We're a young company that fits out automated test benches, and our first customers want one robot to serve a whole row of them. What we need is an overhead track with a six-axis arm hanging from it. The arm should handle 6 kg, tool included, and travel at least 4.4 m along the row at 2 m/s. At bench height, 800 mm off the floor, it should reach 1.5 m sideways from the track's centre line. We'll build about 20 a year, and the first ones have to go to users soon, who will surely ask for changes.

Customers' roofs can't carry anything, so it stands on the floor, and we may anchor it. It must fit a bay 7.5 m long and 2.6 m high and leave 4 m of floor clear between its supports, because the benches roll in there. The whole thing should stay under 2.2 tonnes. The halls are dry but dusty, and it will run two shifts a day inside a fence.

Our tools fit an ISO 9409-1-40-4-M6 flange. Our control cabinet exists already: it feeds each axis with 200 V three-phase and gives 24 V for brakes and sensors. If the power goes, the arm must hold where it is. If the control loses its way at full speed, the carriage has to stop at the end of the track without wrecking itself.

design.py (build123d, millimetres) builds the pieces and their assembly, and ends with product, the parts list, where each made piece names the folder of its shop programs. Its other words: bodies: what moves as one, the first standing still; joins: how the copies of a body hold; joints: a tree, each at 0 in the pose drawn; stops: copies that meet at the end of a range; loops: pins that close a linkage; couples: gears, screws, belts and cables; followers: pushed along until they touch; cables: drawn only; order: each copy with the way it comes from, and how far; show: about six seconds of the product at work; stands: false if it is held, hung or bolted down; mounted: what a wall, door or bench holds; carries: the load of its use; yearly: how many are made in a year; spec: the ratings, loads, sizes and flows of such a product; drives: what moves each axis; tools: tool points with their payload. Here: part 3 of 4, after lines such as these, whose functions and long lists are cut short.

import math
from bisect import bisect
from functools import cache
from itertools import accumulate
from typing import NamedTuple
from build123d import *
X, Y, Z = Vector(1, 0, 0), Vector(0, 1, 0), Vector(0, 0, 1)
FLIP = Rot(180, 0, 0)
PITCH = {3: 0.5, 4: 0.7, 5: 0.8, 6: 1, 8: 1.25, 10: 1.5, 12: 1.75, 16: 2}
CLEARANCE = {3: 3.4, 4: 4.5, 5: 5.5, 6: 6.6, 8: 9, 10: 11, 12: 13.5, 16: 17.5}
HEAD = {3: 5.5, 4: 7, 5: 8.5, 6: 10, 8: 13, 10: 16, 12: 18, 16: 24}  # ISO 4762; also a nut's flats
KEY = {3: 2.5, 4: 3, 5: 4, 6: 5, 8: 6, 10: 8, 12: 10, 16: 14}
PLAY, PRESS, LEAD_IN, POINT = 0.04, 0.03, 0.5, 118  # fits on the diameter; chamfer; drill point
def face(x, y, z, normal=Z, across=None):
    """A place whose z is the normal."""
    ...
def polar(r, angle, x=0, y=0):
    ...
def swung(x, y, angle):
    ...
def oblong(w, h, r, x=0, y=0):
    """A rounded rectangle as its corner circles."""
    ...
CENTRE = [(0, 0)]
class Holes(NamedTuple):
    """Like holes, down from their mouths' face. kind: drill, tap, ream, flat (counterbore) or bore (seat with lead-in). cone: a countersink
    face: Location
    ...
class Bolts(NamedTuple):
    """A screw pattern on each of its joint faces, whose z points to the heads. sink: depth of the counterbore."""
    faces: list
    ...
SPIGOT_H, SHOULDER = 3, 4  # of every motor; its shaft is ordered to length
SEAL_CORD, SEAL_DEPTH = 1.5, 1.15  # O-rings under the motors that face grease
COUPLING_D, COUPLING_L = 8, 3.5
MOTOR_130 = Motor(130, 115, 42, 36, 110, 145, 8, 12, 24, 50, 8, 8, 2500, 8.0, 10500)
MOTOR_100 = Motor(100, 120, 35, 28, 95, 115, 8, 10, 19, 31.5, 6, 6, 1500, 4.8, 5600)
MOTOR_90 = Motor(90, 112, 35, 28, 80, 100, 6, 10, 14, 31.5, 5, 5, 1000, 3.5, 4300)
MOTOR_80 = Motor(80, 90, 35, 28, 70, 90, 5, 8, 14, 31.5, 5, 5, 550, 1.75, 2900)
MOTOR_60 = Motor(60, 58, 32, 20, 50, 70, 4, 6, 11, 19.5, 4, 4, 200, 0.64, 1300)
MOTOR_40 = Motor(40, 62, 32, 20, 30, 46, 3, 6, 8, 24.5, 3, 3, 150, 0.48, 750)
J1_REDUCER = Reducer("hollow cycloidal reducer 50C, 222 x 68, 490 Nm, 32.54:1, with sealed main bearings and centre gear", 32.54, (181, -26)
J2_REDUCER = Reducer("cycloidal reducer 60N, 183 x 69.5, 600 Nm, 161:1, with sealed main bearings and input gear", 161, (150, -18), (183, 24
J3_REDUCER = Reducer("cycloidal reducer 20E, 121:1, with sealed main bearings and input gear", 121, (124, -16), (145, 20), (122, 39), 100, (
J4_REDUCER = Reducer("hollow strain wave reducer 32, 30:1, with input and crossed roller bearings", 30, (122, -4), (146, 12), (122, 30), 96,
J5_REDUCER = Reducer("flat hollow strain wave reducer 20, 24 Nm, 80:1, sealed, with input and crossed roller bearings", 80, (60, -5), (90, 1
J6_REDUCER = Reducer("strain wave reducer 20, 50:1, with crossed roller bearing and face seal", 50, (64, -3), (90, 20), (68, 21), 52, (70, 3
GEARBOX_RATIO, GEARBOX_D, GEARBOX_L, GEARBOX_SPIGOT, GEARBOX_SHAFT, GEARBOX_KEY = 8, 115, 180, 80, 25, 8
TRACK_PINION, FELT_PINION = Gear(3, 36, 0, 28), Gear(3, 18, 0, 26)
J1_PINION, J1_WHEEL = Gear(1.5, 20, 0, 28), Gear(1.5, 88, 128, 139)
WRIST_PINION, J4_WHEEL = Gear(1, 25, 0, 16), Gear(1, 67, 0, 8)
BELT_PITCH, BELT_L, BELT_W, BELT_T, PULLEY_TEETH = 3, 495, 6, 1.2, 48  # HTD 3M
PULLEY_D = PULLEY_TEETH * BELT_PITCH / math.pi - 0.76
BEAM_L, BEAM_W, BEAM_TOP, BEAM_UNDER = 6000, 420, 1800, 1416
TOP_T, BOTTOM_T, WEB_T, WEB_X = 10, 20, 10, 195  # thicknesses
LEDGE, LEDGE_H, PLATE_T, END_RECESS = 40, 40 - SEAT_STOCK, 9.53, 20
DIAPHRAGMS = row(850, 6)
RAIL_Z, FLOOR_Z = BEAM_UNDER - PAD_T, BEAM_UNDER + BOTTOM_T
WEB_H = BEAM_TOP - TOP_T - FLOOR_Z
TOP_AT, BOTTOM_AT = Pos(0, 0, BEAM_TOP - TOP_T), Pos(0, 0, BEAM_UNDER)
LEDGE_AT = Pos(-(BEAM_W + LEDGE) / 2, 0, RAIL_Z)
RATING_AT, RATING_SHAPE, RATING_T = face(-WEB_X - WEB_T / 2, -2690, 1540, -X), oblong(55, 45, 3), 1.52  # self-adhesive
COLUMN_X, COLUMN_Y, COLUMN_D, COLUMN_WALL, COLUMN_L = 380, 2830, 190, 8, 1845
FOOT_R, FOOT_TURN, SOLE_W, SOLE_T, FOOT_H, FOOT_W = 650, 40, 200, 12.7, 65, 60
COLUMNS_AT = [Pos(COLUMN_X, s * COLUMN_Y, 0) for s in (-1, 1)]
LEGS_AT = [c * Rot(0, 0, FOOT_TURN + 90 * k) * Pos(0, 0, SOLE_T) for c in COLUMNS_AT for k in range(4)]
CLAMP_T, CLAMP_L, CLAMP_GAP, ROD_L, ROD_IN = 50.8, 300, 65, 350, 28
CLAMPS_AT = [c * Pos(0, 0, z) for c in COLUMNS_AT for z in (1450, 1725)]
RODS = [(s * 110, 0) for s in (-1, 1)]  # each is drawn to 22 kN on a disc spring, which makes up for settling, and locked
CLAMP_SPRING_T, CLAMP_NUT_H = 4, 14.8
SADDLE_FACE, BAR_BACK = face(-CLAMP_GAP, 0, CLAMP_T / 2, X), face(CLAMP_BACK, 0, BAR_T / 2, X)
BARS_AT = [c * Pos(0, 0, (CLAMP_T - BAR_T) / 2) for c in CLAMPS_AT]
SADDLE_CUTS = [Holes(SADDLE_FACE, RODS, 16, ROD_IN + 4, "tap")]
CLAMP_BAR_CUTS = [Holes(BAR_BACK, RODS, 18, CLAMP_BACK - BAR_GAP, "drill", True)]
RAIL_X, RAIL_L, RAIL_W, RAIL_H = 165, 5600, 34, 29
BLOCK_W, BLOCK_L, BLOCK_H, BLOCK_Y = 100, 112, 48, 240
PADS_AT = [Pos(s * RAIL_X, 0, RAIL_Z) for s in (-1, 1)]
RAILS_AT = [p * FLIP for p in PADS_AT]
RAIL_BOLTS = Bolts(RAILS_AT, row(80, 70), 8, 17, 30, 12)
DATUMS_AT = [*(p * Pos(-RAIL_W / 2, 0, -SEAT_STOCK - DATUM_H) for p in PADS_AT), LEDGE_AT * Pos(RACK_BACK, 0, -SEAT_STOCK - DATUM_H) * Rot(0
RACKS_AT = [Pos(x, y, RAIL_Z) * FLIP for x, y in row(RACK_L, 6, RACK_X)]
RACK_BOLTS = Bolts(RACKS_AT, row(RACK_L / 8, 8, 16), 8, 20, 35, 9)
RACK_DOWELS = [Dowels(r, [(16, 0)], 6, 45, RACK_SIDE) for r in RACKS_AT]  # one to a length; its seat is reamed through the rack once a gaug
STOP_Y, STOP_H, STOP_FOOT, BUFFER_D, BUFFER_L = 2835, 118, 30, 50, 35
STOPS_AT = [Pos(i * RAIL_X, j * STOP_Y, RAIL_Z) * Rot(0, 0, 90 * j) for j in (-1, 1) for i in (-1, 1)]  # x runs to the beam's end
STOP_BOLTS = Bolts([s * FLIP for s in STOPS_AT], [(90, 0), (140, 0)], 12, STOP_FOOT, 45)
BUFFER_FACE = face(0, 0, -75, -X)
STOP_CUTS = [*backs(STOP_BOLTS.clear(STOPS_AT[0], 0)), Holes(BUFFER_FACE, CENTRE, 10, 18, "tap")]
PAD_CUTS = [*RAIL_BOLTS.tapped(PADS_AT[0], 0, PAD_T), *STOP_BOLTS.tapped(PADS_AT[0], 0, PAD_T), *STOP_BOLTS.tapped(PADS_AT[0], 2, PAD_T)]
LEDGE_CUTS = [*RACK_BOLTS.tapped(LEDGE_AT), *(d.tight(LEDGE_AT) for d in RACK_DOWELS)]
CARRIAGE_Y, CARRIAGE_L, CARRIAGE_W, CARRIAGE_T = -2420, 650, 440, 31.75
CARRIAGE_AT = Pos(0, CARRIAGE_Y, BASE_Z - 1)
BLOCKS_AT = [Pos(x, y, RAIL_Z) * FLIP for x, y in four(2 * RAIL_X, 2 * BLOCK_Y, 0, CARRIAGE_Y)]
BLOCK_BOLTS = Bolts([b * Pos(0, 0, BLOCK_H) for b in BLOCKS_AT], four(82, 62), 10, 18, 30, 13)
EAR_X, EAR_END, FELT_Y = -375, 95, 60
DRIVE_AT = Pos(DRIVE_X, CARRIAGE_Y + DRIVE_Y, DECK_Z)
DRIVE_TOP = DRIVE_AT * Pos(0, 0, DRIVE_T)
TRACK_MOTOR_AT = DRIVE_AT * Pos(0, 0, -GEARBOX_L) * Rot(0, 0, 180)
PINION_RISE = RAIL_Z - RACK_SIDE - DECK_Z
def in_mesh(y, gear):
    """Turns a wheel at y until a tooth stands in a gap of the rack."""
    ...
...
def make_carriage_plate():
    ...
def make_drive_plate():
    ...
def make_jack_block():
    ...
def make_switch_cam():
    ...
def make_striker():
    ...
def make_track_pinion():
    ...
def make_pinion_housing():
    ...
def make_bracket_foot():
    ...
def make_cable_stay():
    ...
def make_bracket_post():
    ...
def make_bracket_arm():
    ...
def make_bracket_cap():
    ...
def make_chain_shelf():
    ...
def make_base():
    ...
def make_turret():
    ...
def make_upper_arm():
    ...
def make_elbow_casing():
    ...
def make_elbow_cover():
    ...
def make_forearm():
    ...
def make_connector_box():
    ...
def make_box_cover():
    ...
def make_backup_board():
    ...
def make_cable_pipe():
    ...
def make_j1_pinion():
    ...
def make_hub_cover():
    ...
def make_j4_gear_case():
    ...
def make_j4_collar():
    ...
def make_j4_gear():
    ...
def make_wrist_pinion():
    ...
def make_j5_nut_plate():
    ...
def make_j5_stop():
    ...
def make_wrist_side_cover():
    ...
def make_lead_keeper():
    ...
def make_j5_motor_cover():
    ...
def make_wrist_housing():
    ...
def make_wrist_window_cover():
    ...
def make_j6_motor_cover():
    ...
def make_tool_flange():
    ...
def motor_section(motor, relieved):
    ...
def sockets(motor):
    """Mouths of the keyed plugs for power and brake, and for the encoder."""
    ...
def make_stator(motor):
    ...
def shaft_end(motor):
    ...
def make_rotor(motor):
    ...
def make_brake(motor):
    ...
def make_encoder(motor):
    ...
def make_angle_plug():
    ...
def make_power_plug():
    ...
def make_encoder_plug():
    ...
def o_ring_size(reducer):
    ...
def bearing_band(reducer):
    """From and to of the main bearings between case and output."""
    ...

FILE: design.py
def make_case(reducer, cuts, sealed=True, rear=0):
    (spigot, back), (flange, t), (size, top), (a, b) = reducer.spigot, reducer.flange, reducer.body, bearing_band(reducer)
    with BuildPart() as part:
        start = [(rear + 0.06, back, 2), (reducer.core + 0.06, 2, a)] if rear else [(reducer.core + 0.06, back, a)]
        add(turned([(spigot - (3 if sealed else 1) * PLAY, back, 0), (flange, 0, t), (size, t, top)], [*start, (reducer.core + 10.06, a, b), (reducer.core + 0.06, b, top)]))
        if sealed:
            floor = o_ring_size(reducer)[0] / 2
            add(spun([(floor, -9.4), (spigot / 2, -9.4), (spigot / 2, -6.6), (floor, -6.6)]), mode=Mode.SUBTRACT)
        machine(cuts)
    return part.part


def output_steps(reducer, back):
    (a, b), (size, top), neck = bearing_band(reducer), reducer.output, reducer.body[1] + 0.5
    return [(reducer.core, back, a + 0.03), (reducer.core + 10, a + 0.03, b - 0.03), (reducer.core, b - 0.03, neck), (size - PLAY, neck, top)]


def make_output(reducer, cuts, bore=30):
    return round_part(output_steps(reducer, reducer.spigot[1]), [(bore, reducer.spigot[1], reducer.output[1] - 1.5), (0, reducer.output[1] - 1.5, reducer.output[1])], cuts)


def make_j1_output():
    with BuildPart() as part:
        add(turned(output_steps(J1_REDUCER, J1_REDUCER.spigot[1]), [(54.06, J1_REDUCER.spigot[1], 0.05), (PIPE_D + 0.2, 0.05, J1_REDUCER.output[1])]))
        with Locations((0, 0, PIPE_RING_Z)):
            Cylinder(PIPE_D / 2 + 1.5, 2.8, mode=Mode.SUBTRACT)
        machine(J1_OUTPUT_BOLTS.tapped(J1_UNIT))
    return part.part


def make_j4_output():
    top = J4_REDUCER.output[1]
    with BuildPart() as part:
        add(turned([*output_steps(J4_REDUCER, 2.5), (ROOT_PILOT - PLAY, top, top + 4)], [(80, 2.5, 22), (21, 22, top + 4)]))
        add(turned([(J4_TUBE_D, -28, 24)], [(21, -28, 24)]))  # keeps the leads off the fast shaft
        machine(J4_OUTPUT_BOLTS.tapped(J4_UNIT))
    return part.part


def make_j4_input():
    return round_part([(J4_GEAR_BORE - PLAY, -15, -11), (52, -11, -4.05), (46, -4.05, 2.05), (79, 2.05, 21)], [(26, -15, 21)], J4_GEAR_BOLTS.tapped(J4_UNIT))


def make_j5_output():
    top = J5_REDUCER.output[1]
    inside = [(36, 2.5, 11), (J5_BORE, 11, top - WRIST_SPIGOT_H - 0.5), (J5_PILOT, top - WRIST_SPIGOT_H - 0.5, top)]
    return round_part(output_steps(J5_REDUCER, 2.5), inside, [*J5_HUB_BOLTS.tapped(J5_UNIT), J5_HUB_DOWEL.slip(J5_UNIT)])


def make_j5_input():
    end = J5_SEAT_Z - PULLEY_Z
    outside = [(PULLEY_PILOT - PLAY, end - 4, end), (44, end, -5.05), (40, -5.05, 2.45), (35, 2.45, 10.5)]
    return round_part(outside, [(J5_BORE, end - 4, 10.5)], PULLEY_BOLTS.tapped(J5_UNIT))


def make_j5_pulley():
    return round_part([(PULLEY_D, 0, PULLEY_W)], [(PULLEY_PILOT, 0, PULLEY_W)], PULLEY_BOLTS.clear(PULLEY_AT))


def make_motor_pulley():
    hub, top = WRIST_PINION.z1, WRIST_PINION.z1 + PULLEY_W - 0.2
    with BuildPart() as part:
        add(turned([(22, 0, hub - 1), (50, hub - 1, hub), (PULLEY_D, hub, hub + BELT_W + 1), (50, hub + BELT_W + 1, top)], [(MOTOR_60.shaft, 0, hub), (18, hub, top)]))
        keyway(MOTOR_60.shaft, MOTOR_60.key, 0, hub)
    return part.part


def make_belt():
    with BuildPart() as part:
        for r, mode in ((PULLEY_D / 2 + BELT_T, Mode.ADD), (PULLEY_D / 2, Mode.SUBTRACT)):
            slab([(0, 0, r), (J5_MOTOR_X, 0, r)], (PULLEY_W - BELT_W) / 2, (PULLEY_W + BELT_W) / 2, mode=mode)
    return part.part


def make_input(motor, length, size=28):
    """The input gear or wave generator that sits on a motor's shaft."""
    with BuildPart() as part:
        add(turned([(size, SHOULDER, length)], [(motor.shaft, SHOULDER, motor.reach + 0.5), (CLEARANCE[motor.end_m], motor.reach + 0.5, length)]))
        keyway(motor.shaft, motor.key, SHOULDER, motor.reach)
    return part.part


def make_centre_gear():
    with BuildPart() as part:
        add(turned([(54, RIM_Z, J1_WHEEL.z0), (J1_WHEEL.tip, J1_WHEEL.z0, J1_WHEEL.z1), (54, J1_WHEEL.z1, BOWL_FLOOR), (50.01, BOWL_FLOOR, BOWL_FLOOR + 7)], [(PIPE_D + 3, RIM_Z, BOWL_FLOOR + 7)]))
        cut_teeth(J1_WHEEL)
    return part.part


TRACK_MOTOR_BOLTS = motor_bolts(MOTOR_130, TRACK_MOTOR_AT, 25)
GEARBOX_CUTS = [*GEARBOX_BOLTS.tapped(DRIVE_AT), *TRACK_MOTOR_BOLTS.tapped(DRIVE_AT)]
GEARBOX_END = [Holes(Pos(0, 0, PINION_RISE + TRACK_PINION.z1 - 0.5), CENTRE, 10, 22, "tap")]


def make_gearbox():
    with BuildPart() as part:
        add(turned([(GEARBOX_D, -GEARBOX_L + 20, 0), (GEARBOX_SPIGOT - PLAY, 0, 5)]))
        extrude(Pos(0, 0, -GEARBOX_L) * motor_section(MOTOR_130, False), 30, Z)
        bore = [(MOTOR_130.spigot, -GEARBOX_L - 1, -GEARBOX_L + 4), (52, -GEARBOX_L + 4, -100), (85.06, -100, -30), (35.06, -30, 6)]
        add(turned(bore), mode=Mode.SUBTRACT)
        machine(GEARBOX_CUTS)
    return part.part


def make_gearbox_output():
    end = GEARBOX_END[0].face.position.Z
    with BuildPart() as part:
        add(turned([(85, -99.95, -30.05), (35, -30.05, PINION_RISE), (GEARBOX_SHAFT - 0.02, PINION_RISE, end)], [(17, -99.95, -60), (0, -60, end)]))
        feather(GEARBOX_SHAFT, GEARBOX_KEY, PINION_RISE + 2, end - 2)
        machine(GEARBOX_END)
    return part.part


def make_gearbox_input():
    with BuildPart() as part:
        hub, sun = (50, SHOULDER, GEARBOX_L - 100.1), (16, GEARBOX_L - 100.1, GEARBOX_L - 61)
        add(turned([hub, sun], [(MOTOR_130.shaft, SHOULDER, MOTOR_130.reach + 1), (0, MOTOR_130.reach + 1, sun[2])]))
        keyway(MOTOR_130.shaft, MOTOR_130.key, SHOULDER, MOTOR_130.reach)
    return part.part


# ---------------------------------------------------------------- other bought parts

def make_inner_ring(bore, split, width):
    return round_part([(split, 0, width / 3), (split + 2, width / 3, width * 2 / 3), (split, width * 2 / 3, width)], [(bore, 0, width)])


def make_outer_ring(outside, split, width):
    a, b = width / 3 - 0.02, width * 2 / 3 + 0.02
    return round_part([(outside, 0, width)], [(split + 0.04, 0, a), (split + 2.04, a, b), (split + 0.04, b, width)])


def make_o_ring(bore, cord):
    with BuildPart() as part:
        Torus((bore + cord) / 2, cord / 2)
    return part.part


def make_lip_seal(shaft, outside, width):
    r, rim = shaft / 2, outside / 2
    return spun([(rim, 0), (rim, width), (r + 1, width), (r - 0.2, 0.3 * width), (r + 1.2, 0.2 * width), (r + 1.9, width - 1.2), (rim - 1.3, width - 1.2), (rim - 1.3, 0)])


def make_washer(bore, outside, thickness):
    with BuildPart() as part:
        Cylinder(outside / 2, thickness, align=UP)
        Cylinder(bore / 2, thickness, align=UP, mode=Mode.SUBTRACT)
    return part.part


@cache
def make_screw(standard, m, length):
    with BuildPart() as part:
        Cylinder(m / 2, length, align=DOWN)
        if standard == "ISO4017":
            with BuildSketch():
                RegularPolygon(HEAD[m] / 2, 6, major_radius=False)
            extrude(amount=0.66 * m)
        else:
            head = {"ISO4762": [(0, 0), (HEAD[m] / 2, 0), (HEAD[m] / 2, m), (0, m)], "ISO10642": [(0, -1.12 * m), (1.12 * m, 0), (0, 0)],
                    "ISO7380": [(0, 0), (0.875 * m, 0), (0.875 * m, 0.08 * m), (0.79 * m, 0.22 * m), (0.42 * m, 0.55 * m), (0, 0.55 * m)]}[standard]
            key, depth = (KEY[m], 0.55 * m) if standard == "ISO4762" else (0.65 * m, 0.35 * m)
            add(spun(head))
            with BuildSketch(Plane.XY.offset(head[-1][1])):
                RegularPolygon(key / 2, 6, major_radius=False)
            extrude(amount=-depth, mode=Mode.SUBTRACT)
    return part.part


def make_nut(m, height):
    with BuildPart() as part:
        with BuildSketch():
            RegularPolygon(HEAD[m] / 2, 6, major_radius=False)
            Circle(m / 2, mode=Mode.SUBTRACT)
        extrude(amount=height)
    return part.part


def rail_section(gap=0):
    w = RAIL_W / 2 + gap
    half = [(w, 0), (w, 8), (w - 5, 12), (w - 5, 17 - gap), (w, 21 - gap), (w, RAIL_H - 3 + gap), (w - 3, RAIL_H + gap)]
    with BuildSketch(Plane.XZ) as sketch:
        Polygon(*half, *[(-x, z) for x, z in half[::-1]], align=None)
    return sketch.sketch


def make_rail():
    with BuildPart() as part:
        extrude(rail_section(), RAIL_L / 2, both=True)
        machine(RAIL_BOLTS.clear(RAILS_AT[0], 0))
    return part.part


def make_runner_block():
    with BuildPart() as part:
        with Locations((0, 0, BLOCK_H)):
            Box(BLOCK_W, 82, 18, align=DOWN)
        with Locations((0, 0, 9)):
            Box(70, BLOCK_L, BLOCK_H - 10, align=UP)  # ball returns and wipers
        extrude(rail_section(0.03), BLOCK_L, both=True, mode=Mode.SUBTRACT)
        machine(BLOCK_BOLTS.tapped(BLOCKS_AT[0], 0, 18))
    return part.part


def make_felt_pinion():
    with BuildPart() as part:
        extrude(toothed(FELT_PINION), FELT_PINION.z1, Z)
        Cylinder(6.05, FELT_PINION.z1, align=UP, mode=Mode.SUBTRACT)
    return part.part


def make_felt_axle():
    top = PINION_RISE + FELT_PINION.z1 + 0.1
    oil_way = [Holes(Pos(0, 0, -12) * FLIP, CENTRE, 4, top + 2), Holes(face(6, 0, top - FELT_PINION.z1 / 2, X), CENTRE, 3, 12, "drill", True)]
    return round_part([(10, -12, 0), (20, 0, PINION_RISE - 0.1), (12, PINION_RISE - 0.1, top), (20, top, top + 5)], cuts=oil_way)


def make_lubricator():
    return spun([(0, 10), (2, 10), (2, -12), (5, -12), (5, 0), (10, 0), (10, 10), (27, 24), (27, 130, 6), (0, 130)])


def make_oil_elbow():
    with BuildPart() as part:
        add(turned([(10, -8, 0), (15, 0, 16)]))
        add(turned([(10, 0, 18)], place=face(0, 0, OIL_PORT_Z, X)))
        machine([Holes(Pos(0, 0, -8) * FLIP, CENTRE, 5, 20), Holes(face(18, 0, OIL_PORT_Z, X), CENTRE, OIL_TUBE_D, 17, "flat")])
    return part.part


def make_oil_tube():
    """From the upper elbow round the edge of the carriage plate into the lower."""
    reach, low = 57, -math.hypot(*OIL_SPAN)
    with BuildPart() as part:
        with BuildLine(Plane.XZ):
            FilletPolyline((0, 0), (reach, 0), (reach, low), (0, low), radius=35)
        with BuildSketch(face(0, 0, 0, X)):
            Circle((OIL_TUBE_D + 0.15) / 2)
            Circle(OIL_TUBE_BORE / 2, mode=Mode.SUBTRACT)
        sweep()
    return part.part


def make_absorber():
    nose, chamber = ABSORBER_STROKE + 25, 140
    with BuildPart() as part:
        add(turned([(45, nose, ABSORBER_L)], place=ABSORBER_AXIS))
        slab(oblong(100, 100, 6, ABSORBER_FOOT), -ABSORBER_BOLTS.grip, 0)
        add(turned([(13.06, nose - 1, chamber), (30.06, chamber, chamber + 10 + ABSORBER_STROKE)], place=ABSORBER_AXIS), mode=Mode.SUBTRACT)
        machine(ABSORBER_BOLTS.clear(ABSORBERS_AT[0], 0))
    return part.part


def make_absorber_rod():
    return round_part([(35, 0, 20), (13, 20, 140), (30, 140, 150)])


def make_bumper(stop, outside, length):
    return make_washer(stop.d - 0.3, outside, length)


def make_harness_clamp():
    with BuildPart() as part:
        add(turned([(6, -10, 0), (12, 0, HARNESS_RISE - HARNESS_D / 2 - 1)]))
        add(turned([(HARNESS_D + 8, -8, 8)], [(HARNESS_D, -8, 8)], face(0, 0, HARNESS_RISE, X)))
    return part.part


def make_terminal_strip():
    with BuildPart() as part:
        slab(oblong(42, 16, 1), 0, 11)
        slab(oblong(60, 10, 3), 0, STRIP_BOLTS.grip)
        machine(STRIP_BOLTS.clear(STRIP_AT))
    return part.part


def make_limit_switch():
    with BuildPart() as part:
        slab(oblong(68, 40, 4, -14), 0, SWITCH_H)
        add(turned([(12, -1, 10)], place=face(-48, 0, 10, -X)))  # gland
        machine(SWITCH_BOLTS.clear(SWITCHES_AT[0], 0))
    return part.part


def make_lead_clamp():
    with BuildPart() as part:
        slab(oblong(40, 14, 2, -5), 0, CLIP_BOLTS.grip)
        Box(len(SWITCHES_AT) * CLIP_PITCH, 14, CLIP_PITCH, align=UP, mode=Mode.SUBTRACT)
        machine(CLIP_BOLTS.clear(CLIPS_AT[0], 0))
    return part.part


def make_earth_lug():
    with BuildPart() as part:
        slab([(0, 0, 5), (16, 0, 4)], 0, LUG_T)
        add(turned([(8, 0, 10)], place=face(10, 0, 4.5, X)))
        machine(BEAM_EARTH.clear(BEAM_EARTH.faces[0]))
    return part.part


LANES = {"earth": (-80, 7), "arm power": (-36, 17), "arm signal": (-12, 11), "track power": (14, 14), "track encoder": (40, 8)}  # place across the chain, diameter


def make_terminal_box():
    with BuildPart() as part:
        slab(oblong(140, 160, 8), 0, GLAND_BOX_H)
        slab(oblong(70, 150, 6, 20), GLAND_BOX_H, TERMINAL_H)
        slab(oblong(134, TERMINAL_H - GLAND_BOX_H - 16, 6), -1, 6, face(-15, 0, (TERMINAL_H + GLAND_BOX_H) / 2, -X))  # door
        slab(oblong(200, 140, 6), 0, TERMINAL_BOLTS.grip)
        for x in GLAND_XS:  # glands toward the chain, and for the sensors and the beam's earth
            add(turned([(24, -1, 18)], place=face(x, -80, 40, -Y)))
            add(turned([(15, -1, 15)], place=face(x, 80, SMALL_GLAND_Z, Y)))
        for y in (-25, 25):  # sockets for the cabinet's power and signal cables
            slab(oblong(43, 94, 5), -1, 28, face(70, y, 54, X))
            slab(oblong(35, 86, 3), 10, 28, face(70, y, 54, X), Mode.SUBTRACT)
        machine(TERMINAL_BOLTS.clear(TERMINAL_AT))
    return part.part


def make_battery():
    with BuildPart() as part:
        slab(oblong(30, 56, 12), 0, 52)
        slab(oblong(14, 78, 4), 0, BATTERY_BOLTS.grip)
        machine(BATTERY_BOLTS.clear(BATTERY_AT))
    return part.part


def make_socket():
    with BuildPart() as part:
        slab(oblong(80, 43, 4), 0, PLUG_BOLTS.grip)
        slab(oblong(60, 43, 5), 0, 28)
        slab(oblong(44, 30, 5), -16, 0)
        slab(oblong(30, 50, 2), 14, 27)  # locking lever
        machine(PLUG_BOLTS.clear(BOX_AT * PLUGS[0], 0))
    return part.part


def make_plug():
    with BuildPart() as part:
        add(tapered(oblong(60, 43, 6), 72, Pos(0, 0, 28), edge=3))
        add(turned([(32, 99, 112), (26, 112, 120), (30, 120, 138)]))  # gland
    return part.part


def chain_cheeks(x0, x1, bend=None):
    """Both side plates from a joint at x0 to x1. The outer pair has the holes, and a heel that butts on the next outer link in the loop.
    The inner pair has the pins, and a nose whose two faces butt on the outer link's rib at the limits of bend."""
    edge, reach = CHAIN_W / 2, LINK_PITCH / 2 - CHEEK_LAP
    if bend:
        back, curl = bend
        swing = math.radians(curl - back)
        high = (LINK_H / 2 - reach * math.sin(swing)) / math.cos(swing)  # it stays within the next link's height
        end = [polar(LINK_H / 2 - 1, 125 + back), *(swung(-reach, y, turn) for y, turn in ((high, back), (0, back), (0, curl), (-high, curl))), polar(LINK_H / 2 - 1, 235 + curl)]
    else:
        end = [polar(LINK_H / 2 - 1, 180), *(swung(-LINK_PITCH / 2, -y, LOOP_BEND) for y in HEEL), polar(LINK_H / 2 - 1, 270)]
    end = [(x0 + x, y) for x, y in end] if x1 > x0 else [(x0 - x, y) for x, y in end[::-1]]
    for side in (1, -1):
        with BuildSketch(Plane.XY.offset(side * (edge - (11 if bend else 5.3)))) as cheek:
            with Locations((x0, 0)):
                Circle(LINK_H / 2)
            with Locations(((x0 + x1) / 2, 0)):
                Rectangle(abs(x1 - x0), LINK_H)
            Polygon((x0, 0), *end, align=None)
        extrude(cheek.sketch, side * 5.3, Z)
        with Locations((x0, 0, side * (edge - 3))):
            Cylinder(8 if bend else 8.15, 6, mode=Mode.ADD if bend else Mode.SUBTRACT)


def crossbars(length):
    with Locations(*[(LINK_PITCH / 2, s * (LINK_H / 2 - 6.5)) for s in (1, -1)]):
        Box(24, 5, length)


def make_chain_link():
    with BuildPart() as part:
        for x in (0, LINK_PITCH):
            chain_cheeks(x, LINK_PITCH / 2)
        with Locations(*[(LINK_PITCH / 2, 0, s * (CHAIN_W / 2 - 9)) for s in (1, -1)]):
            Box(2 * CHEEK_LAP, LINK_H, 8)  # ribs
        crossbars(CHAIN_W - 23)
    return part.part


def make_chain_inner_link(bend):
    with BuildPart() as part:
        for x in (0, LINK_PITCH):
            chain_cheeks(x, LINK_PITCH / 2, bend)
        crossbars(CHAIN_W - 21)
    return part.part


def make_chain_end(bend, lift=0):
    with BuildPart() as part:
        chain_cheeks(0, -END_L - 15, bend)
        with Locations((15 - END_L, PIN_RISE + (lift - END_FOOT) / 2)):
            Box(60, END_FOOT + lift, CHAIN_W - 12)
        with Locations((38 - END_L, 0)):
            Box(14, 30, CHAIN_W - 12)  # split bar that grips the cables, drawn whole
        machine([Holes(face(-END_L, PIN_RISE + lift, 0, Y, Z), END_HOLES, CLEARANCE[6], END_FOOT + lift, "drill", True),
                 *(Holes(face(45 - END_L, 0, lane, X), CENTRE, d, 14, "flat") for lane, d in LANES.values())])
    return part.part


def make_glide_rail():
    with BuildPart() as part:
        slab(oblong(GLIDE_W, GLIDE_L, 3), TRAY_T, TRAY_T + LINK_H)
        machine(GLIDE_BOLTS.clear(GLIDES_AT[0], 0))
    return part.part


def make_bush(outside, wall, length):
    return round_part([(outside + 4, -1, 0), (outside + PRESS, 0, length)], [(outside - 2 * wall, -1, length)])


def make_grommet(bore):
    return round_part([(42, -4, 0), (PORT_D + 0.3, 0, 11)], [(bore, -4, 11)])


# ---------------------------------------------------------------- where the copies stand

def chain_lay(travel):
    """The chain with the carriage moved by travel: each link's heading, and each pin's y and z."""
    def lay(run, dip):
        headings = [min(max(((k + 0.5) * LINK_PITCH - run) / CHAIN_R, 0), math.pi + dip, math.pi + (LINKS - k) * LINK_PITCH / CHAIN_R) for k in range(LINKS)]
        pins = [FIXED_PIN]
        for h in headings:
            pins.append((pins[-1][0] - LINK_PITCH * math.cos(h), pins[-1][1] + LINK_PITCH * math.sin(h)))
        return [math.degrees(h) for h in headings], pins

    run, dip = LINKS * LINK_PITCH * 2 / 3 - travel / 2, 0.3  # what lies in the tray; the fall of the upper run
    for _ in range(60):
        y, z = lay(run, dip)[1][-1]
        run += (y - MOVING_PIN[0] - travel) / 2
        dip += (z - MOVING_PIN[1]) / (LINKS * LINK_PITCH - run - math.pi * CHAIN_R / 2)
    return lay(run, dip)


def on_pin(pin, heading=0):
    return face(CHAIN_X, *pin, X) * Rot(0, 0, 180 - heading)


HEADINGS, PINS = chain_lay(0)
LINKS_AT = [on_pin(p, h) for p, h in zip(PINS, HEADINGS)]

SCREWS = {  # name: body, pattern; cap screws are of class 12.9, and all but the earth and port screws are set with thread locker
    "Rail screw": ("frame", RAIL_BOLTS), "Rack screw": ("frame", RACK_BOLTS), "Stop screw": ("frame", STOP_BOLTS), "Tray screw": ("frame", TRAY_BOLTS),
    "Anchor screw": ("frame", ANCHOR_BOLTS), "Switch screw": ("frame", SWITCH_BOLTS), "Terminal box screw": ("frame", TERMINAL_BOLTS),
    "Lead clamp screw": ("frame", CLIP_BOLTS), "Glide rail screw": ("frame", GLIDE_BOLTS), "Beam earth screw": ("frame", BEAM_EARTH), "Arm earth screw": ("carriage", ARM_EARTH),
    "J1 port screw": ("turret", J1_PORTS), "J2 port screw": ("turret", J2_PORTS), "J3 port screw": ("elbow", J3_PORTS), "Keeper screw": ("forearm", KEEPER_BOLTS),
    "Block screw": ("carriage", BLOCK_BOLTS), "Cam screw": ("carriage", CAM_BOLTS), "Drive plate screw": ("carriage", DRIVE_BOLTS),
    "Gearbox screw": ("carriage", GEARBOX_BOLTS), "Track motor screw": ("carriage", TRACK_MOTOR_BOLTS), "Jack block screw": ("carriage", JACK_BOLTS),
    "Bracket screw": ("carriage", BRACKET_BOLTS), "Shelf screw": ("carriage", SHELF_BOLTS), "Base screw": ("carriage", BASE_BOLTS),
    "Pipe screw": ("carriage", PIPE_BOLTS), "Box screw": ("carriage", BOX_BOLTS), "Box cover screw": ("carriage", BOX_COVER_BOLTS),
    "Socket screw": ("carriage", PLUG_BOLTS), "Board screw": ("carriage", BOARD_BOLTS), "Battery screw": ("carriage", BATTERY_BOLTS),
    "J1 output screw": ("carriage", J1_OUTPUT_BOLTS), "J1 case screw": ("turret", J1_CASE_BOLTS), "J1 motor screw": ("turret", J1_MOTOR_BOLTS),
    "J2 case screw": ("turret", J2_CASE_BOLTS), "J2 motor screw": ("turret", J2_MOTOR_BOLTS),
    "J2 output screw": ("upper arm", J2_OUTPUT_BOLTS), "J3 output screw": ("upper arm", J3_OUTPUT_BOLTS), "Hub cover screw": ("upper arm", HUB_BOLTS),
    "J3 case screw": ("elbow", J3_CASE_BOLTS), "J3 motor screw": ("elbow", J3_MOTOR_BOLTS), "Elbow cover screw": ("elbow", ELBOW_COVER_BOLTS),
    "J4 motor screw": ("elbow", J4_MOTOR_BOLTS), "J4 case screw": ("elbow", J4_CASE_BOLTS), "Collar screw": ("elbow", COLLAR_BOLTS),
    "J4 gear screw": ("J4 input", J4_GEAR_BOLTS), "J4 output screw": ("forearm", J4_OUTPUT_BOLTS), "J5 motor screw": ("forearm", J5_MOTOR_BOLTS),
    "J5 case screw": ("forearm", J5_CASE_BOLTS), "J5 cover screw": ("forearm", HATCH_BOLTS), "Side cover screw": ("forearm", LID_BOLTS),
    "Absorber screw": ("frame", ABSORBER_BOLTS), "Striker screw": ("carriage", STRIKER_BOLTS), "Strip screw": ("carriage", STRIP_BOLTS), "Stay screw": ("carriage", STAY_BOLTS),
    "Elbow plug": ("elbow", ELBOW_PLUG), "J4 port screw": ("elbow", J4_PORTS),
    "J5 stop screw": ("forearm", J5_STOP_BOLTS), "J5 pulley screw": ("J5 input", PULLEY_BOLTS), "Window screw": ("wrist", WINDOW_BOLTS),
    "Side cover plug": ("forearm", LID_PLUGS), "J5 hub screw": ("wrist", J5_HUB_BOLTS), "J6 motor screw": ("wrist", J6_MOTOR_BOLTS),
    "J6 case screw": ("wrist", J6_CASE_BOLTS), "J6 cover screw": ("wrist", TAIL_BOLTS), "Flange screw": ("flange", FLANGE_BOLTS),
    "Track end screw": ("track pinion", Bolts([TRACK_END], CENTRE, 10, 2 * WASHER_T, 20)), "J1 end screw": ("J1 rotor", Bolts([J1_END], CENTRE, 5, WASHER_T, 12)),
    "J2 end screw": ("J2 rotor", Bolts([J2_MOTOR_AT], CENTRE, 6, INPUT_L, 45)), "J3 end screw": ("J3 rotor", Bolts([J3_MOTOR_AT], CENTRE, 5, INPUT_L, 45)),
    "J4 end screw": ("J4 rotor", Bolts([J4_END], CENTRE, 4, WASHER_T, 10)), "J5 end screw": ("J5 rotor", Bolts([J5_END], CENTRE, 4, WASHER_T, 10)),
    "J6 end screw": ("J6 rotor", Bolts([J6_MOTOR_AT], CENTRE, 3, WAVE_L, 10))}
DOWELS = {"Rack dowel": ("frame", RACK_DOWELS), "Base dowel": ("carriage", [BASE_DOWELS]), "Base stop pin": ("carriage", J1_STOPS[:1]),
          "Turret stop pin": ("turret", J1_STOPS[1:]), "Gear case dowel": ("elbow", [GEAR_CASE_DOWELS]), "Side cover dowel": ("forearm", [LID_DOWELS]),
          "J2 stop pin": ("turret", [J2_STOP]), "J3 stop pin": ("elbow", [J3_STOP]), "J5 hub dowel": ("wrist", [J5_HUB_DOWEL])}


def screws(name):
    b = SCREWS[name][1]
    return [f * Pos(*s, b.grip) * make_screw(b.standard, b.m, b.length) for f in b.faces for s in b.spots]


def dowels(name):
    first = DOWELS[name][1][0]
    return placed(round_part([(first.d, 0, first.length)]), [d.face * Pos(*s, -d.sunk) for d in DOWELS[name][1] for s in d.spots])


def placed(piece, places):
    return [place * piece for place in places]


if __name__ == "__main__":
    wrist_motors = [J4_MOTOR_AT, J5_MOTOR_AT]
    j1_rotor = J1_MOTOR_AT * Rot(0, 0, 180 / J1_PINION.teeth)
    nut_places = [c * BAR_BACK * Pos(*s) for c in BARS_AT for s in RODS]
    assembly = Compound(children=[
        BOTTOM_AT * make_bottom_flange(),  # Bottom flange-1
        TOP_AT * make_top_flange(),  # Top flange-1
        *placed(make_web(), [Pos(s * WEB_X, 0, FLOOR_Z) for s in (-1, 1)]),  # Web
        *placed(make_diaphragm(), [face(x, y - PLATE_T / 2, FLOOR_Z + WEB_H / 2, Y) for x, y in DIAPHRAGMS]),  # Diaphragm
        *placed(make_end_plate(), [face(0, s * (BEAM_L / 2 - END_RECESS), FLOOR_Z + WEB_H / 2, Y * -s) for s in (-1, 1)]),  # End plate
        *placed(make_rail_pad(), PADS_AT),  # Rail pad

        LEDGE_AT * make_rack_ledge(),  # Rack ledge-1
        *placed(make_datum_strip(), DATUMS_AT),  # Datum strip
        RATING_AT * make_rating_plate(),  # Rating plate-1
        *placed(make_saddle(), CLAMPS_AT),  # Saddle
        *placed(make_clamp_bar(), BARS_AT),  # Clamp bar
        *placed(round_part([(16, -ROD_L, 0)]), [c * SADDLE_FACE * Pos(*s, ROD_L - ROD_IN) for c in CLAMPS_AT for s in RODS]),  # Clamp rod
        *placed(make_washer(17, 39, CLAMP_SPRING_T), nut_places),  # Clamp washer
        *placed(make_nut(16, CLAMP_NUT_H), [p * Pos(0, 0, CLAMP_SPRING_T) for p in nut_places]),  # Clamp nut
        *placed(make_nut(16, 8), [p * Pos(0, 0, CLAMP_SPRING_T + CLAMP_NUT_H) for p in nut_places]),  # Clamp lock nut
        *placed(make_column(), [c * Pos(0, 0, SOLE_T) for c in COLUMNS_AT]),  # Column
        *placed(make_column_cap(), [c * Pos(0, 0, SOLE_T + COLUMN_L) for c in COLUMNS_AT]),  # Column cap
        *placed(make_foot_sole(), [c * Rot(0, 0, FOOT_TURN) for c in COLUMNS_AT]),  # Foot sole
        *placed(make_foot_web(), [leg * face(0, PLATE_T / 2, 0, -Y) for leg in LEGS_AT]),  # Foot web
        *placed(make_foot_flange(), [leg * Pos(0, 0, FOOT_H) for leg in LEGS_AT]),  # Foot flange
        *placed(make_rail(), RAILS_AT),  # Rail
        *placed(make_rack(), RACKS_AT),  # Rack
        *placed(make_stop_bracket(), STOPS_AT),  # Stop bracket
        *placed(spun([(0, -14), (5, -14), (5, 0), (BUFFER_D / 2, 0), (BUFFER_D / 2, BUFFER_L, 4), (0, BUFFER_L)]), [s * BUFFER_FACE for s in STOPS_AT]),  # Buffer
        *placed(make_absorber(), ABSORBERS_AT),  # Absorber
        *placed(make_absorber_rod(), [a * ABSORBER_AXIS for a in ABSORBERS_AT]),  # Absorber rod
        *placed(make_limit_switch(), SWITCHES_AT),  # Limit switch
        TERMINAL_AT * make_terminal_box(),  # Terminal box-1
        *placed(make_tray(), TRAYS_AT),  # Tray
        *placed(make_glide_rail(), GLIDES_AT),  # Glide rail
        *placed(make_lead_clamp(), CLIPS_AT),  # Lead clamp
        *placed(make_earth_lug(), BEAM_EARTH.faces + ARM_EARTH.faces),  # Earth lug
        on_pin(FIXED_PIN) * make_chain_end(LINK_BEND),  # Chain fixed end-1
        *placed(make_chain_link(), LINKS_AT[::2]),  # Chain link
        *placed(make_chain_inner_link(LINK_BEND), LINKS_AT[1:PLAIN_LINKS:2]),  # Chain inner link
        *placed(make_chain_inner_link(REVERSE_BEND), LINKS_AT[PLAIN_LINKS::2]),  # Chain reverse link
        on_pin(MOVING_PIN) * make_chain_end(REVERSE_BEND, END_LIFT),  # Chain moving end-1
        CARRIAGE_AT * make_carriage_plate(),  # Carriage plate-1
        *placed(make_runner_block(), BLOCKS_AT),  # Runner block
        CAM_AT * make_switch_cam(),  # Switch cam-1
        STRIKER_AT * make_striker(),  # Striker-1
        DRIVE_AT * make_drive_plate(),  # Drive plate-1
        *placed(make_washer(10.5, 20, 2), [DRIVE_TOP * Pos(*s) for s in DRIVE_BOLTS.spots]),  # Drive plate washer
        *placed(make_jack_block(), JACKS_AT),  # Jack block
        *placed(make_screw("ISO4017", 8, 30), JACK_SCREWS_AT),  # Jack screw
        *placed(make_nut(8, 6.8), [j * Pos(0, JACK_RISE, JACK_T) for j in JACKS_AT]),  # Jack nut
        DRIVE_AT * make_gearbox(),  # Gearbox-1
        OUTPUT_AT * make_gearbox_output(),  # Gearbox output-1
        TRACK_MOTOR_AT * make_gearbox_input(),  # Gearbox input-1
        OUTPUT_AT * Pos(0, 0, PINION_RISE) * make_track_pinion(),  # Track pinion-1
        TRACK_END * make_washer(10.5, 36, 2 * WASHER_T),  # Track end washer-1
        TRACK_MOTOR_AT * make_stator(MOTOR_130),  # Motor 130 stator-1
        TRACK_MOTOR_AT * make_rotor(MOTOR_130),  # Motor 130 rotor-1
        TRACK_MOTOR_AT * make_brake(MOTOR_130),  # Motor 130 brake-1
        TRACK_MOTOR_AT * make_encoder(MOTOR_130),  # Motor 130 encoder-1
        TRACK_MOTOR_AT * face(*sockets(MOTOR_130)[0], X) * make_power_plug(),  # Track power plug-1
        TRACK_MOTOR_AT * face(*sockets(MOTOR_130)[1], X) * make_encoder_plug(),  # Track encoder plug-1
        FELT_AT * make_felt_axle(),  # Felt pinion axle-1
        FELT_AT * Pos(0, 0, PINION_RISE) * in_mesh(CARRIAGE_Y + FELT_Y, FELT_PINION) * make_felt_pinion(),  # Felt pinion-1
        OILER_AT * make_lubricator(),  # Lubricator-1
        *placed(make_oil_elbow(), OIL_ELBOWS_AT),  # Oil elbow
        OIL_TUBE_AT * make_oil_tube(),  # Oil tube-1
        DRIVE_TOP * make_pinion_housing(),  # Pinion housing-1
        DRIVE_TOP * Pos(0, 0, GUARD_H) * make_bracket_foot(),  # Bracket foot-1
        STAY_AT * make_cable_stay(),  # Cable stay-1
        POST_AT * make_bracket_post(),  # Bracket post-1
        BRACKET_ARM_AT * face(0, 0, 0, X) * make_bracket_arm(),  # Bracket arm-1
        *placed(make_bracket_cap(), [BRACKET_ARM_AT * face(s * BRACKET_L / 2, 0, 0, X * s) for s in (-1, 1)]),  # Bracket cap
        SHELF_AT * make_chain_shelf(),  # Chain shelf-1
        BASE * make_base(),  # Base-1
        BASE * make_cable_pipe(),  # Cable pipe-1
        BASE * Pos(0, 0, PIPE_INSIDE[-1][2]) * FLIP * make_bush(PIPE_BORE, 1, 40),  # Pipe bush-1
        BOX_AT * make_connector_box(),  # Connector box-1
        BOX_AT * BOX_RIM * make_box_cover(),  # Box cover-1
        *placed(make_socket(), PLUG_BOLTS.faces),  # Socket
        *placed(make_plug(), PLUG_BOLTS.faces),  # Plug
        BOARD_AT * make_backup_board(),  # Backup board-1
        *placed(make_washer(3.2, 6, SPACER_H), [BOARD_BOLTS.faces[0] * Pos(*s) for s in BOARD_BOLTS.spots]),  # Board spacer
        BATTERY_AT * make_battery(),  # Battery-1
        STRIP_AT * make_terminal_strip(),  # Terminal strip-1
        J1_UNIT * make_j1_output(),  # J1 reducer output-1
        J1_UNIT * make_case(J1_REDUCER, J1_CASE_BOLTS.clear(J1_UNIT)),  # J1 reducer case-1
        J1_UNIT * Pos(0, 0, -8) * make_o_ring(*o_ring_size(J1_REDUCER)),  # J1 case seal-1
        BASE * make_centre_gear(),  # J1 centre gear-1
        BASE * Pos(0, 0, BOWL_FLOOR) * make_inner_ring(50, 56, 7),  # Centre bearing inner-1
        BASE * Pos(0, 0, BOWL_FLOOR) * make_outer_ring(65, 56, 7),  # Centre bearing outer-1
        BASE * Pos(0, 0, BOWL_TOP - 7) * make_lip_seal(PIPE_D, 50, 7),  # Pipe seal-1
        BASE * make_turret(),  # Turret-1
        BASE * HARNESS_CLAMP * make_harness_clamp(),  # Harness clamp-1
        *placed(make_bumper(J2_STOP, BUMPER_D, BUMPER_L), [d.face * Pos(*d.spots[0]) for d in (J1_STOPS[0], J2_STOP)]),  # Bumper
        J3_STOP.face * Pos(*J3_STOP.spots[0]) * make_bumper(J3_STOP, SMALL_BUMPER_D, SMALL_BUMPER_L),  # Elbow bumper-1
        J1_MOTOR_AT * make_stator(MOTOR_90),  # Motor 90 stator-1
        j1_rotor * make_rotor(MOTOR_90),  # Motor 90 rotor-1
        J1_MOTOR_AT * make_brake(MOTOR_90),  # Motor 90 brake-1
        J1_MOTOR_AT * make_encoder(MOTOR_90),  # Motor 90 encoder-1
        J2_MOTOR_AT * make_stator(MOTOR_100),  # Motor 100 stator-1
        J2_MOTOR_AT * make_rotor(MOTOR_100),  # Motor 100 rotor-1
        J2_MOTOR_AT * make_brake(MOTOR_100),  # Motor 100 brake-1
        J2_MOTOR_AT * make_encoder(MOTOR_100),  # Motor 100 encoder-1
        j1_rotor * Pos(0, 0, SHOULDER) * make_j1_pinion(),  # J1 pinion-1
        J1_END * make_washer(5.3, 20, WASHER_T),  # J1 end washer-1
        J2_UNIT * make_case(J2_REDUCER, J2_CASE_BOLTS.clear(J2_UNIT)),  # J2 reducer case-1
        J2_UNIT * make_output(J2_REDUCER, J2_OUTPUT_BOLTS.tapped(J2_UNIT), 36),  # J2 reducer output-1
        J2_MOTOR_AT * make_input(MOTOR_100, INPUT_L, 34),  # J2 reducer input-1
        J2_UNIT * Pos(0, 0, -8) * make_o_ring(*o_ring_size(J2_REDUCER)),  # J2 case seal-1
        J1_UNIT * Pos(0, 0, PIPE_RING_Z) * make_o_ring(PIPE_D - 1, 2),  # Pipe O-ring-1
        J1_MOTOR_AT * Pos(0, 0, SEAL_DEPTH / 2) * make_o_ring(MOTOR_90.spigot, SEAL_CORD),  # Motor 90 seal-1
        J2_MOTOR_AT * Pos(0, 0, SEAL_DEPTH / 2) * make_o_ring(MOTOR_100.spigot, SEAL_CORD),  # Motor 100 seal-1
        J3_MOTOR_AT * Pos(0, 0, SEAL_DEPTH / 2) * make_o_ring(MOTOR_80.spigot, SEAL_CORD),  # Motor 80 seal-1
        J4_MOTOR_AT * Pos(0, 0, SEAL_DEPTH / 2) * make_o_ring(MOTOR_60.spigot, SEAL_CORD),  # Motor 60 seal-1
        J6_MOTOR_AT * Pos(0, 0, SEAL_DEPTH / 2) * make_o_ring(MOTOR_40.spigot, SEAL_CORD),  # Motor 40 seal-1
        J4_UNIT * Pos(0, 0, -SEAL_DEPTH / 2) * make_o_ring(J4_REDUCER.spigot[0], SEAL_CORD),  # J4 case seal-1
        GEAR_CASE_AT * Pos(0, 0, GEAR_CASE_FLOOR) * FLIP * make_lip_seal(J4_TUBE_D, J4_SEAL_D, J4_SEAL_W),  # J4 tube seal-1
        *placed(make_washer(13, 24, J2_WASHER_T), [J2_OUTPUT_BOLTS.faces[0] * Pos(*s, J2_FLOOR) for s in J2_OUTPUT_BOLTS.spots]),  # J2 output washer
        *placed(make_washer(10.5, 20, J3_WASHER_T), [J3_OUTPUT_BOLTS.faces[0] * Pos(*s, J3_FLOOR) for s in J3_OUTPUT_BOLTS.spots]),  # J3 output washer
        UPPER * Pos(UPPER_L, 0, LINER_SEAT - LINER_W) * make_washer(LINER_D - 2 * LINER_T, LINER_D + 0.19, LINER_W),  # Drum liner-1
        *placed(round_part([(WAY_D + 0.3, -8, 0), (WAY_D + 2, 0, 1.5)], [(WAY_D - 2, -8, 1.5)]), [UPPER * UPPER_WAY, ELBOW * CASING_WAY]),  # Drum grommet
        UPPER * make_upper_arm(),  # Upper arm-1
        *placed(make_hub_cover(), HUB_BOLTS.faces),  # Hub cover
        UPPER * Pos(*UPPER_PORTS[0], BOSS_Z) * make_grommet(27),  # Grommet-1
        UPPER * Pos(*UPPER_PORTS[1], BOSS_Z) * make_grommet(0),  # Blind grommet-1
        J3_UNIT * make_case(J3_REDUCER, J3_CASE_BOLTS.clear(J3_UNIT)),  # J3 reducer case-1
        J3_UNIT * make_output(J3_REDUCER, J3_OUTPUT_BOLTS.tapped(J3_UNIT)),  # J3 reducer output-1
        J3_MOTOR_AT * make_input(MOTOR_80, INPUT_L),  # J3 reducer input-1
        J3_UNIT * Pos(0, 0, -8) * make_o_ring(*o_ring_size(J3_REDUCER)),  # J3 case seal-1
        J3_MOTOR_AT * make_stator(MOTOR_80),  # Motor 80 stator-1
        J3_MOTOR_AT * make_rotor(MOTOR_80),  # Motor 80 rotor-1
        J3_MOTOR_AT * make_brake(MOTOR_80),  # Motor 80 brake-1
        J3_MOTOR_AT * make_encoder(MOTOR_80),  # Motor 80 encoder-1
        ELBOW * make_elbow_casing(),  # Elbow casing-1
        ELBOW * CASING_RIM * make_elbow_cover(),  # Elbow cover-1
        GEAR_CASE_AT * make_j4_gear_case(),  # J4 gear case-1
        J4_UNIT * make_j4_collar(),  # J4 collar-1
        J4_UNIT * make_case(J4_REDUCER, J4_CASE_BOLTS.clear(J4_UNIT), False, 46),  # J4 reducer case-1
        J4_UNIT * make_j4_output(),  # J4 reducer output-1
        J4_UNIT * make_j4_input(),  # J4 reducer input-1
        J4_GEAR_AT * make_j4_gear(),  # J4 gear-1
        *placed(make_stator(MOTOR_60), wrist_motors),  # Motor 60 stator
        *placed(make_rotor(MOTOR_60), [J4_ROTOR_AT, J5_ROTOR_AT]),  # Motor 60 rotor
        *placed(make_brake(MOTOR_60), wrist_motors),  # Motor 60 brake
        *placed(make_encoder(MOTOR_60), wrist_motors),  # Motor 60 encoder
        J4_ROTOR_AT * Pos(0, 0, SHOULDER) * make_wrist_pinion(),  # Wrist pinion-1
        *placed(make_washer(4.3, 16, WASHER_T), [J4_END, J5_END]),  # Wrist end washer
        FORE * make_forearm(),  # Forearm-1
        LID_AT * make_wrist_side_cover(),  # Wrist side cover-1
        KEEPER_AT * make_lead_keeper(),  # Lead keeper-1
        FORE * HATCH * make_j5_motor_cover(),  # J5 motor cover-1
        NUT_PLATE_AT * make_j5_nut_plate(),  # J5 nut plate-1
        J5_STOP_AT * make_j5_stop(),  # J5 stop-1
        J5_ROTOR_AT * Pos(0, 0, SHOULDER) * make_motor_pulley(),  # Motor pulley-1
        PULLEY_AT * make_j5_pulley(),  # J5 pulley-1
        PULLEY_AT * make_belt(),  # J5 belt-1
        J5_UNIT * make_case(J5_REDUCER, J5_CASE_BOLTS.tapped(J5_UNIT), False, 40),  # J5 reducer case-1
        J5_UNIT * make_j5_output(),  # J5 reducer output-1
        J5_UNIT * make_j5_input(),  # J5 reducer input-1
        WRIST * WINDOW_FLOOR * FLIP * make_bush(BUSH_D, 1, CHEEK_TOP - WINDOW_FLOOR.position.Y),  # Cable bush-1
        WRIST * WINDOW * make_wrist_window_cover(),  # Wrist window cover-1
        *placed(make_angle_plug(), [J6_MOTOR_AT * face(*mouth, X) for mouth in sockets(MOTOR_40)]),  # J6 plug
        WRIST * make_wrist_housing(),  # Wrist housing-1
        TAIL_AT * make_j6_motor_cover(),  # J6 motor cover-1
        J6_MOTOR_AT * make_stator(MOTOR_40),  # Motor 40 stator-1
        J6_MOTOR_AT * make_rotor(MOTOR_40),  # Motor 40 rotor-1
        J6_MOTOR_AT * make_brake(MOTOR_40),  # Motor 40 brake-1
        J6_MOTOR_AT * make_encoder(MOTOR_40),  # Motor 40 encoder-1
        J6_UNIT * make_case(J6_REDUCER, J6_CASE_BOLTS.clear(J6_UNIT), False),  # J6 reducer case-1
        J6_UNIT * make_output(J6_REDUCER, FLANGE_BOLTS.tapped(J6_UNIT)),  # J6 reducer output-1
        J6_MOTOR_AT * make_input(MOTOR_40, WAVE_L),  # J6 reducer input-1
        WRIST * make_tool_flange(),  # Tool flange-1
        *dowels("Rack dowel"),  # Rack dowel
        *dowels("Base dowel"),  # Base dowel
        *dowels("Base stop pin"),  # Base stop pin
        *dowels("Turret stop pin"),  # Turret stop pin
        *dowels("Gear case dowel"),  # Gear case dowel
        *dowels("Side cover dowel"),  # Side cover dowel
        *dowels("J2 stop pin"),  # J2 stop pin
        *dowels("J3 stop pin"),  # J3 stop pin
        *dowels("J5 hub dowel"),  # J5 hub dowel
        *screws("Rail screw"),  # Rail screw
        *screws("Rack screw"),  # Rack screw
        *screws("Stop screw"),  # Stop screw
        *screws("Tray screw"),  # Tray screw
        *screws("Anchor screw"),  # Anchor screw
        *screws("Switch screw"),  # Switch screw
        *screws("Terminal box screw"),  # Terminal box screw
        *screws("Lead clamp screw"),  # Lead clamp screw
        *screws("Glide rail screw"),  # Glide rail screw
        *screws("Beam earth screw"),  # Beam earth screw
        *screws("Arm earth screw"),  # Arm earth screw
        *screws("J1 port screw"),  # J1 port screw
        *screws("J2 port screw"),  # J2 port screw
        *screws("J3 port screw"),  # J3 port screw
        *screws("J4 port screw"),  # J4 port screw
        *screws("Absorber screw"),  # Absorber screw
        *screws("Striker screw"),  # Striker screw
        *screws("Strip screw"),  # Strip screw
        *screws("Stay screw"),  # Stay screw
        *screws("Elbow plug"),  # Elbow plug
        *screws("Keeper screw"),  # Keeper screw
        *screws("Block screw"),  # Block screw
        *screws("Cam screw"),  # Cam screw
        *screws("Drive plate screw"),  # Drive plate screw
        *screws("Gearbox screw"),  # Gearbox screw
        *screws("Track motor screw"),  # Track motor screw
        *screws("Jack block screw"),  # Jack block screw
        *screws("Bracket screw"),  # Bracket screw
        *screws("Shelf screw"),  # Shelf screw
        *screws("Base screw"),  # Base screw
        *screws("Pipe screw"),  # Pipe screw
        *screws("Box screw"),  # Box screw
        *screws("Box cover screw"),  # Box cover screw
        *screws("Socket screw"),  # Socket screw
        *screws("Board screw"),  # Board screw
        *screws("Battery screw"),  # Battery screw
        *screws("J1 output screw"),  # J1 output screw
        *screws("J1 case screw"),  # J1 case screw
        *screws("J1 motor screw"),  # J1 motor screw
        *screws("J2 case screw"),  # J2 case screw
        *screws("J2 motor screw"),  # J2 motor screw
        *screws("J2 output screw"),  # J2 output screw
        *screws("J3 output screw"),  # J3 output screw
        *screws("Hub cover screw"),  # Hub cover screw
        *screws("J3 case screw"),  # J3 case screw
        *screws("J3 motor screw"),  # J3 motor screw
        *screws("Elbow cover screw"),  # Elbow cover screw
        *screws("J4 motor screw"),  # J4 motor screw
        *screws("J4 case screw"),  # J4 case screw
        *screws("Collar screw"),  # Collar screw
        *screws("J4 gear screw"),  # J4 gear screw
        *screws("J4 output screw"),  # J4 output screw
        *screws("J5 motor screw"),  # J5 motor screw
        *screws("J5 case screw"),  # J5 case screw
        *screws("J5 stop screw"),  # J5 stop screw
        *screws("J5 pulley screw"),  # J5 pulley screw
        *screws("J5 cover screw"),  # J5 cover screw
        *screws("Side cover screw"),  # Side cover screw
        *screws("Side cover plug"),  # Side cover plug
        *screws("Window screw"),  # Window screw
        *screws("J5 hub screw"),  # J5 hub screw
        *screws("J6 motor screw"),  # J6 motor screw
        *screws("J6 case screw"),  # J6 case screw
        *screws("J6 cover screw"),  # J6 cover screw
        *screws("Flange screw"),  # Flange screw
        *screws("Track end screw"),  # Track end screw
        *screws("J1 end screw"),  # J1 end screw
        *screws("J2 end screw"),  # J2 end screw
        *screws("J3 end screw"),  # J3 end screw
        *screws("J4 end screw"),  # J4 end screw
        *screws("J5 end screw"),  # J5 end screw
        *screws("J6 end screw"),  # J6 end screw
    ])


# ---------------------------------------------------------------- pieces

WHITE, GREY, YELLOW, BLACK = "#e9eae2 paint", "#a3a6a8 paint", "#d8bc14 paint", "#1c1b20 paint"
STEEL, CAST, ALU, GEAR_STEEL, HARD = "mild steel S235", "aluminium A356", "aluminium 6061-T6", "case-hardening steel 16MnCr5", "bearing steel 100Cr6"
STRONG_STEEL = "structural steel S355"  # the aluminium castings come from the foundry heat-treated to T6


def each(name, count):
    return [f"{name}-{k + 1}" for k in range(count)]


def all_of(name):
    if name in DOWELS:
        return each(name, sum(len(d.spots) for d in DOWELS[name][1]))
    return each(name, len(SCREWS[name][1].faces) * len(SCREWS[name][1].spots))


def point(place, x=0, y=0, z=0):
    return list((place * Pos(x, y, z)).position)


def way(place, direction=Z):
    return list((place * Pos(direction)).position - place.position)


def threads(cuts):
    return [{"male": False, "d": h.d, "pitch": PITCH[h.d], "from": point(h.face, *s), "to": point(h.face, *s, -h.depth)}
            for h in cuts if isinstance(h, Holes) and h.kind == "tap" for s in h.spots]


def stud(m, length):
    return {"threads": [{"male": True, "d": m, "pitch": PITCH[m], "from": [0, 0, 0], "to": [0, 0, -length]}]}


def coupling(place=Pos(), male=True):
    return [{"male": male, "d": COUPLING_D, "pitch": 1, "from": point(place), "to": point(place, z=-COUPLING_L)}]


def bought(name, grams, material=HARD, finish="steel", cuts=()):
    return {"bought": name, "grams": round(grams), "material": material, "finish": finish, **({"threads": threads(cuts)} if cuts else {})}

MADE = {  # name: material, finish, machining
    "Bottom flange": (STEEL, WHITE, BOTTOM_CUTS), "Top flange": (STEEL, WHITE, TOP_CUTS), "Web": (STEEL, WHITE, []), "Diaphragm": (STEEL, WHITE, []),
    "End plate": (STEEL, WHITE, []), "Rail pad": (STEEL, WHITE, PAD_CUTS), "Rack ledge": (STEEL, WHITE, LEDGE_CUTS), "Datum strip": (STEEL, WHITE, []), "Saddle": (STEEL, WHITE, SADDLE_CUTS),
    "Clamp bar": (STRONG_STEEL, "#c4c6c0 paint", CLAMP_BAR_CUTS), "Column": (STRONG_STEEL, GREY, []), "Column cap": (STEEL, GREY, []), "Foot sole": (STEEL, GREY, []),
    "Foot web": (STEEL, GREY, []), "Foot flange": (STEEL, GREY, []), "Stop bracket": (STEEL, WHITE, STOP_CUTS),
    "Tray": ("galvanised steel DX51D", "zinc steel", []), "Carriage plate": (STEEL, "#8b8b8a paint", CARRIAGE_CUTS), "Switch cam": (STEEL, "zinc steel", CAM_CUTS),
    "Drive plate": (STEEL, "zinc steel", DRIVE_PLATE_CUTS), "Jack block": (STEEL, "zinc steel", JACK_CUTS), "Track pinion": (GEAR_STEEL, "steel", []),
    "Pinion housing": (ALU, "aluminium", GUARD_CUTS), "Bracket foot": (STEEL, WHITE, []), "Bracket post": (STEEL, WHITE, []), "Bracket arm": (STEEL, WHITE, []),
    "Bracket cap": (STEEL, WHITE, []), "Chain shelf": (STEEL, WHITE, SHELF_CUTS), "Base": ("cast iron", YELLOW, BASE_CUTS),
    "Cable pipe": ("steel C45", "blackened steel", PIPE_BOLTS.clear(BASE)), "Connector box": (ALU, YELLOW, BOX_CUTS), "Box cover": ("aluminium 5052-H32", YELLOW, []),
    "Backup board": ("FR4", "green plastic", []), "Turret": (CAST, YELLOW, TURRET_CUTS),
    "J1 pinion": (GEAR_STEEL, "steel", []), "Upper arm": (CAST, YELLOW, UPPER_CUTS), "Hub cover": ("aluminium 5052-H32", YELLOW, []),
    "Elbow casing": (CAST, YELLOW, CASING_CUTS), "Elbow cover": (CAST, YELLOW, ELBOW_COVER_CUTS), "J4 gear case": (ALU, YELLOW, GEAR_CASE_CUTS),
    "J4 collar": (ALU, YELLOW, COLLAR_CUTS), "J4 gear": (GEAR_STEEL, "steel", J4_GEAR_BOLTS.clear(J4_GEAR_AT)), "Wrist pinion": (GEAR_STEEL, "steel", []),
    "Forearm": (CAST, YELLOW, FOREARM_CUTS), "Wrist side cover": (ALU, YELLOW, LID_CUTS), "J5 motor cover": ("PA12", YELLOW, []),
    "J5 nut plate": ("aluminium 5052-H32", "aluminium", NUT_PLATE_CUTS), "J5 stop": (STEEL, "zinc steel", J5_STOP_CUTS), "Striker": (STRONG_STEEL, "zinc steel", STRIKER_CUTS),
    "Wrist window cover": ("aluminium 5052-H32", YELLOW, []), "Wrist housing": (ALU, YELLOW, WRIST_CUTS), "J6 motor cover": ("PA12", YELLOW, []),
    "Tool flange": ("steel C45", "blackened steel", FLANGE_CUTS), "Lead keeper": ("aluminium 5052-H32", "aluminium", []),
    "Rating plate": ("aluminium 5052-H32", "aluminium", []), "Cable stay": ("steel DC01", "#45434b paint", [])}

pieces = {name: {"folder": name.lower().replace(" ", "_"), "material": material, "finish": finish, **({"threads": threads(cuts)} if threads(cuts) else {})}
          for name, (material, finish, cuts) in MADE.items()}
pieces |= {name: {"bought": f"{b.standard} M{b.m}x{b.length}", "finish": "blackened steel"} for name, (_, b) in SCREWS.items()}
pieces |= {name: {"bought": f"ISO2338 {d[0].d}x{d[0].length}"} for name, (_, d) in DOWELS.items()}
for motor in (MOTOR_130, MOTOR_100, MOTOR_90, MOTOR_80, MOTOR_60, MOTOR_40):
    label = f"AC servo motor, frame {motor.frame}, 200 V {motor.watts} W, {motor.torque} Nm, with 24 V spring brake and absolute encoder"
    pieces |= {f"Motor {motor.frame} stator": bought(label, 0.55 * motor.grams, ALU, BLACK, J6_MOTOR_BOLTS.tapped(J6_MOTOR_AT, through=motor.flange) if motor is MOTOR_40 else ()),
               f"Motor {motor.frame} rotor": bought(label, 0.24 * motor.grams, "steel C45", cuts=shaft_end(motor)),
               f"Motor {motor.frame} brake": bought(label, 0.18 * motor.grams, STEEL, BLACK),
               f"Motor {motor.frame} encoder": bought(label, 0.03 * motor.grams, "PBT-GF30 V0", "#b5173c plastic")}
for axis, reducer, bolts, unit, grams in (
        ("J1", J1_REDUCER, J1_OUTPUT_BOLTS, J1_UNIT, 900), ("J2", J2_REDUCER, J2_OUTPUT_BOLTS, J2_UNIT, 250), ("J3", J3_REDUCER, J3_OUTPUT_BOLTS, J3_UNIT, 250),
        ("J4", J4_REDUCER, J4_OUTPUT_BOLTS, J4_UNIT, 450), ("J5", J5_REDUCER, J5_HUB_BOLTS, J5_UNIT, 110), ("J6", J6_REDUCER, FLANGE_BOLTS, J6_UNIT, 90)):
    pieces |= {f"{axis} reducer case": bought(reducer.name, 0.4 * (reducer.grams - grams), finish="steel" if axis == "J6" else "blackened steel"),
               f"{axis} reducer output": bought(reducer.name, 0.6 * (reducer.grams - grams), cuts=bolts.tapped(unit)),
               "J1 centre gear" if axis == "J1" else f"{axis} reducer input": bought(reducer.name, grams)}
for name, cuts in (("J4 reducer input", J4_GEAR_BOLTS.tapped(J4_UNIT)), ("J5 reducer input", PULLEY_BOLTS.tapped(J5_UNIT)), ("J5 reducer case", J5_CASE_BOLTS.tapped(J5_UNIT))):
    pieces[name]["threads"] = threads(cuts)
GEARBOX, GUIDE, FELT = "planetary gearbox 115, 8:1, 150 Nm", "profile rail guide 35 with flanged ball runner blocks", "felt lubricating pinion, module 3, on its axle"
CONNECTOR = "modular rectangular connector size 6B, keyed, with hood, lever and gland (power: 8 poles 16 A and 12 poles 10 A; signal: 24 poles)"
ABSORBER = f"hydraulic shock absorber M45 on foot mount, stroke {ABSORBER_STROKE}, 1130 J, with return spring"
pieces |= {
    "Clamp rod": {"bought": f"ROD M16x{ROD_L}"}, "Clamp washer": bought("conical washer DIN 6796, 17 x 39 x 4", 30, "spring steel"),
    "Clamp nut": {"bought": "ISO4032 M16"}, "Clamp lock nut": {"bought": "ISO4035 M16"}, "J3 output washer": {"bought": "ISO7089 M10"},
    "Absorber": bought(ABSORBER, 2200, "steel C45", "blackened steel"), "Absorber rod": bought(ABSORBER, 330, "hardened shaft steel"),
    "Bumper": bought("polyurethane bush 25 x 50 x 32, 90 Shore A", 57, "TPU", "black rubber"), "Elbow bumper": bought("polyurethane bush 16 x 32 x 25, 90 Shore A", 18, "TPU", "black rubber"),
    "Oil elbow": bought("push-in elbow fitting M10 for 4 mm tube", 22, "brass C360") | stud(10, 8), "Harness clamp": bought("harness clamp 25 on a post, M6", 18, "PA6-GF30", "black plastic") | stud(6, 10),
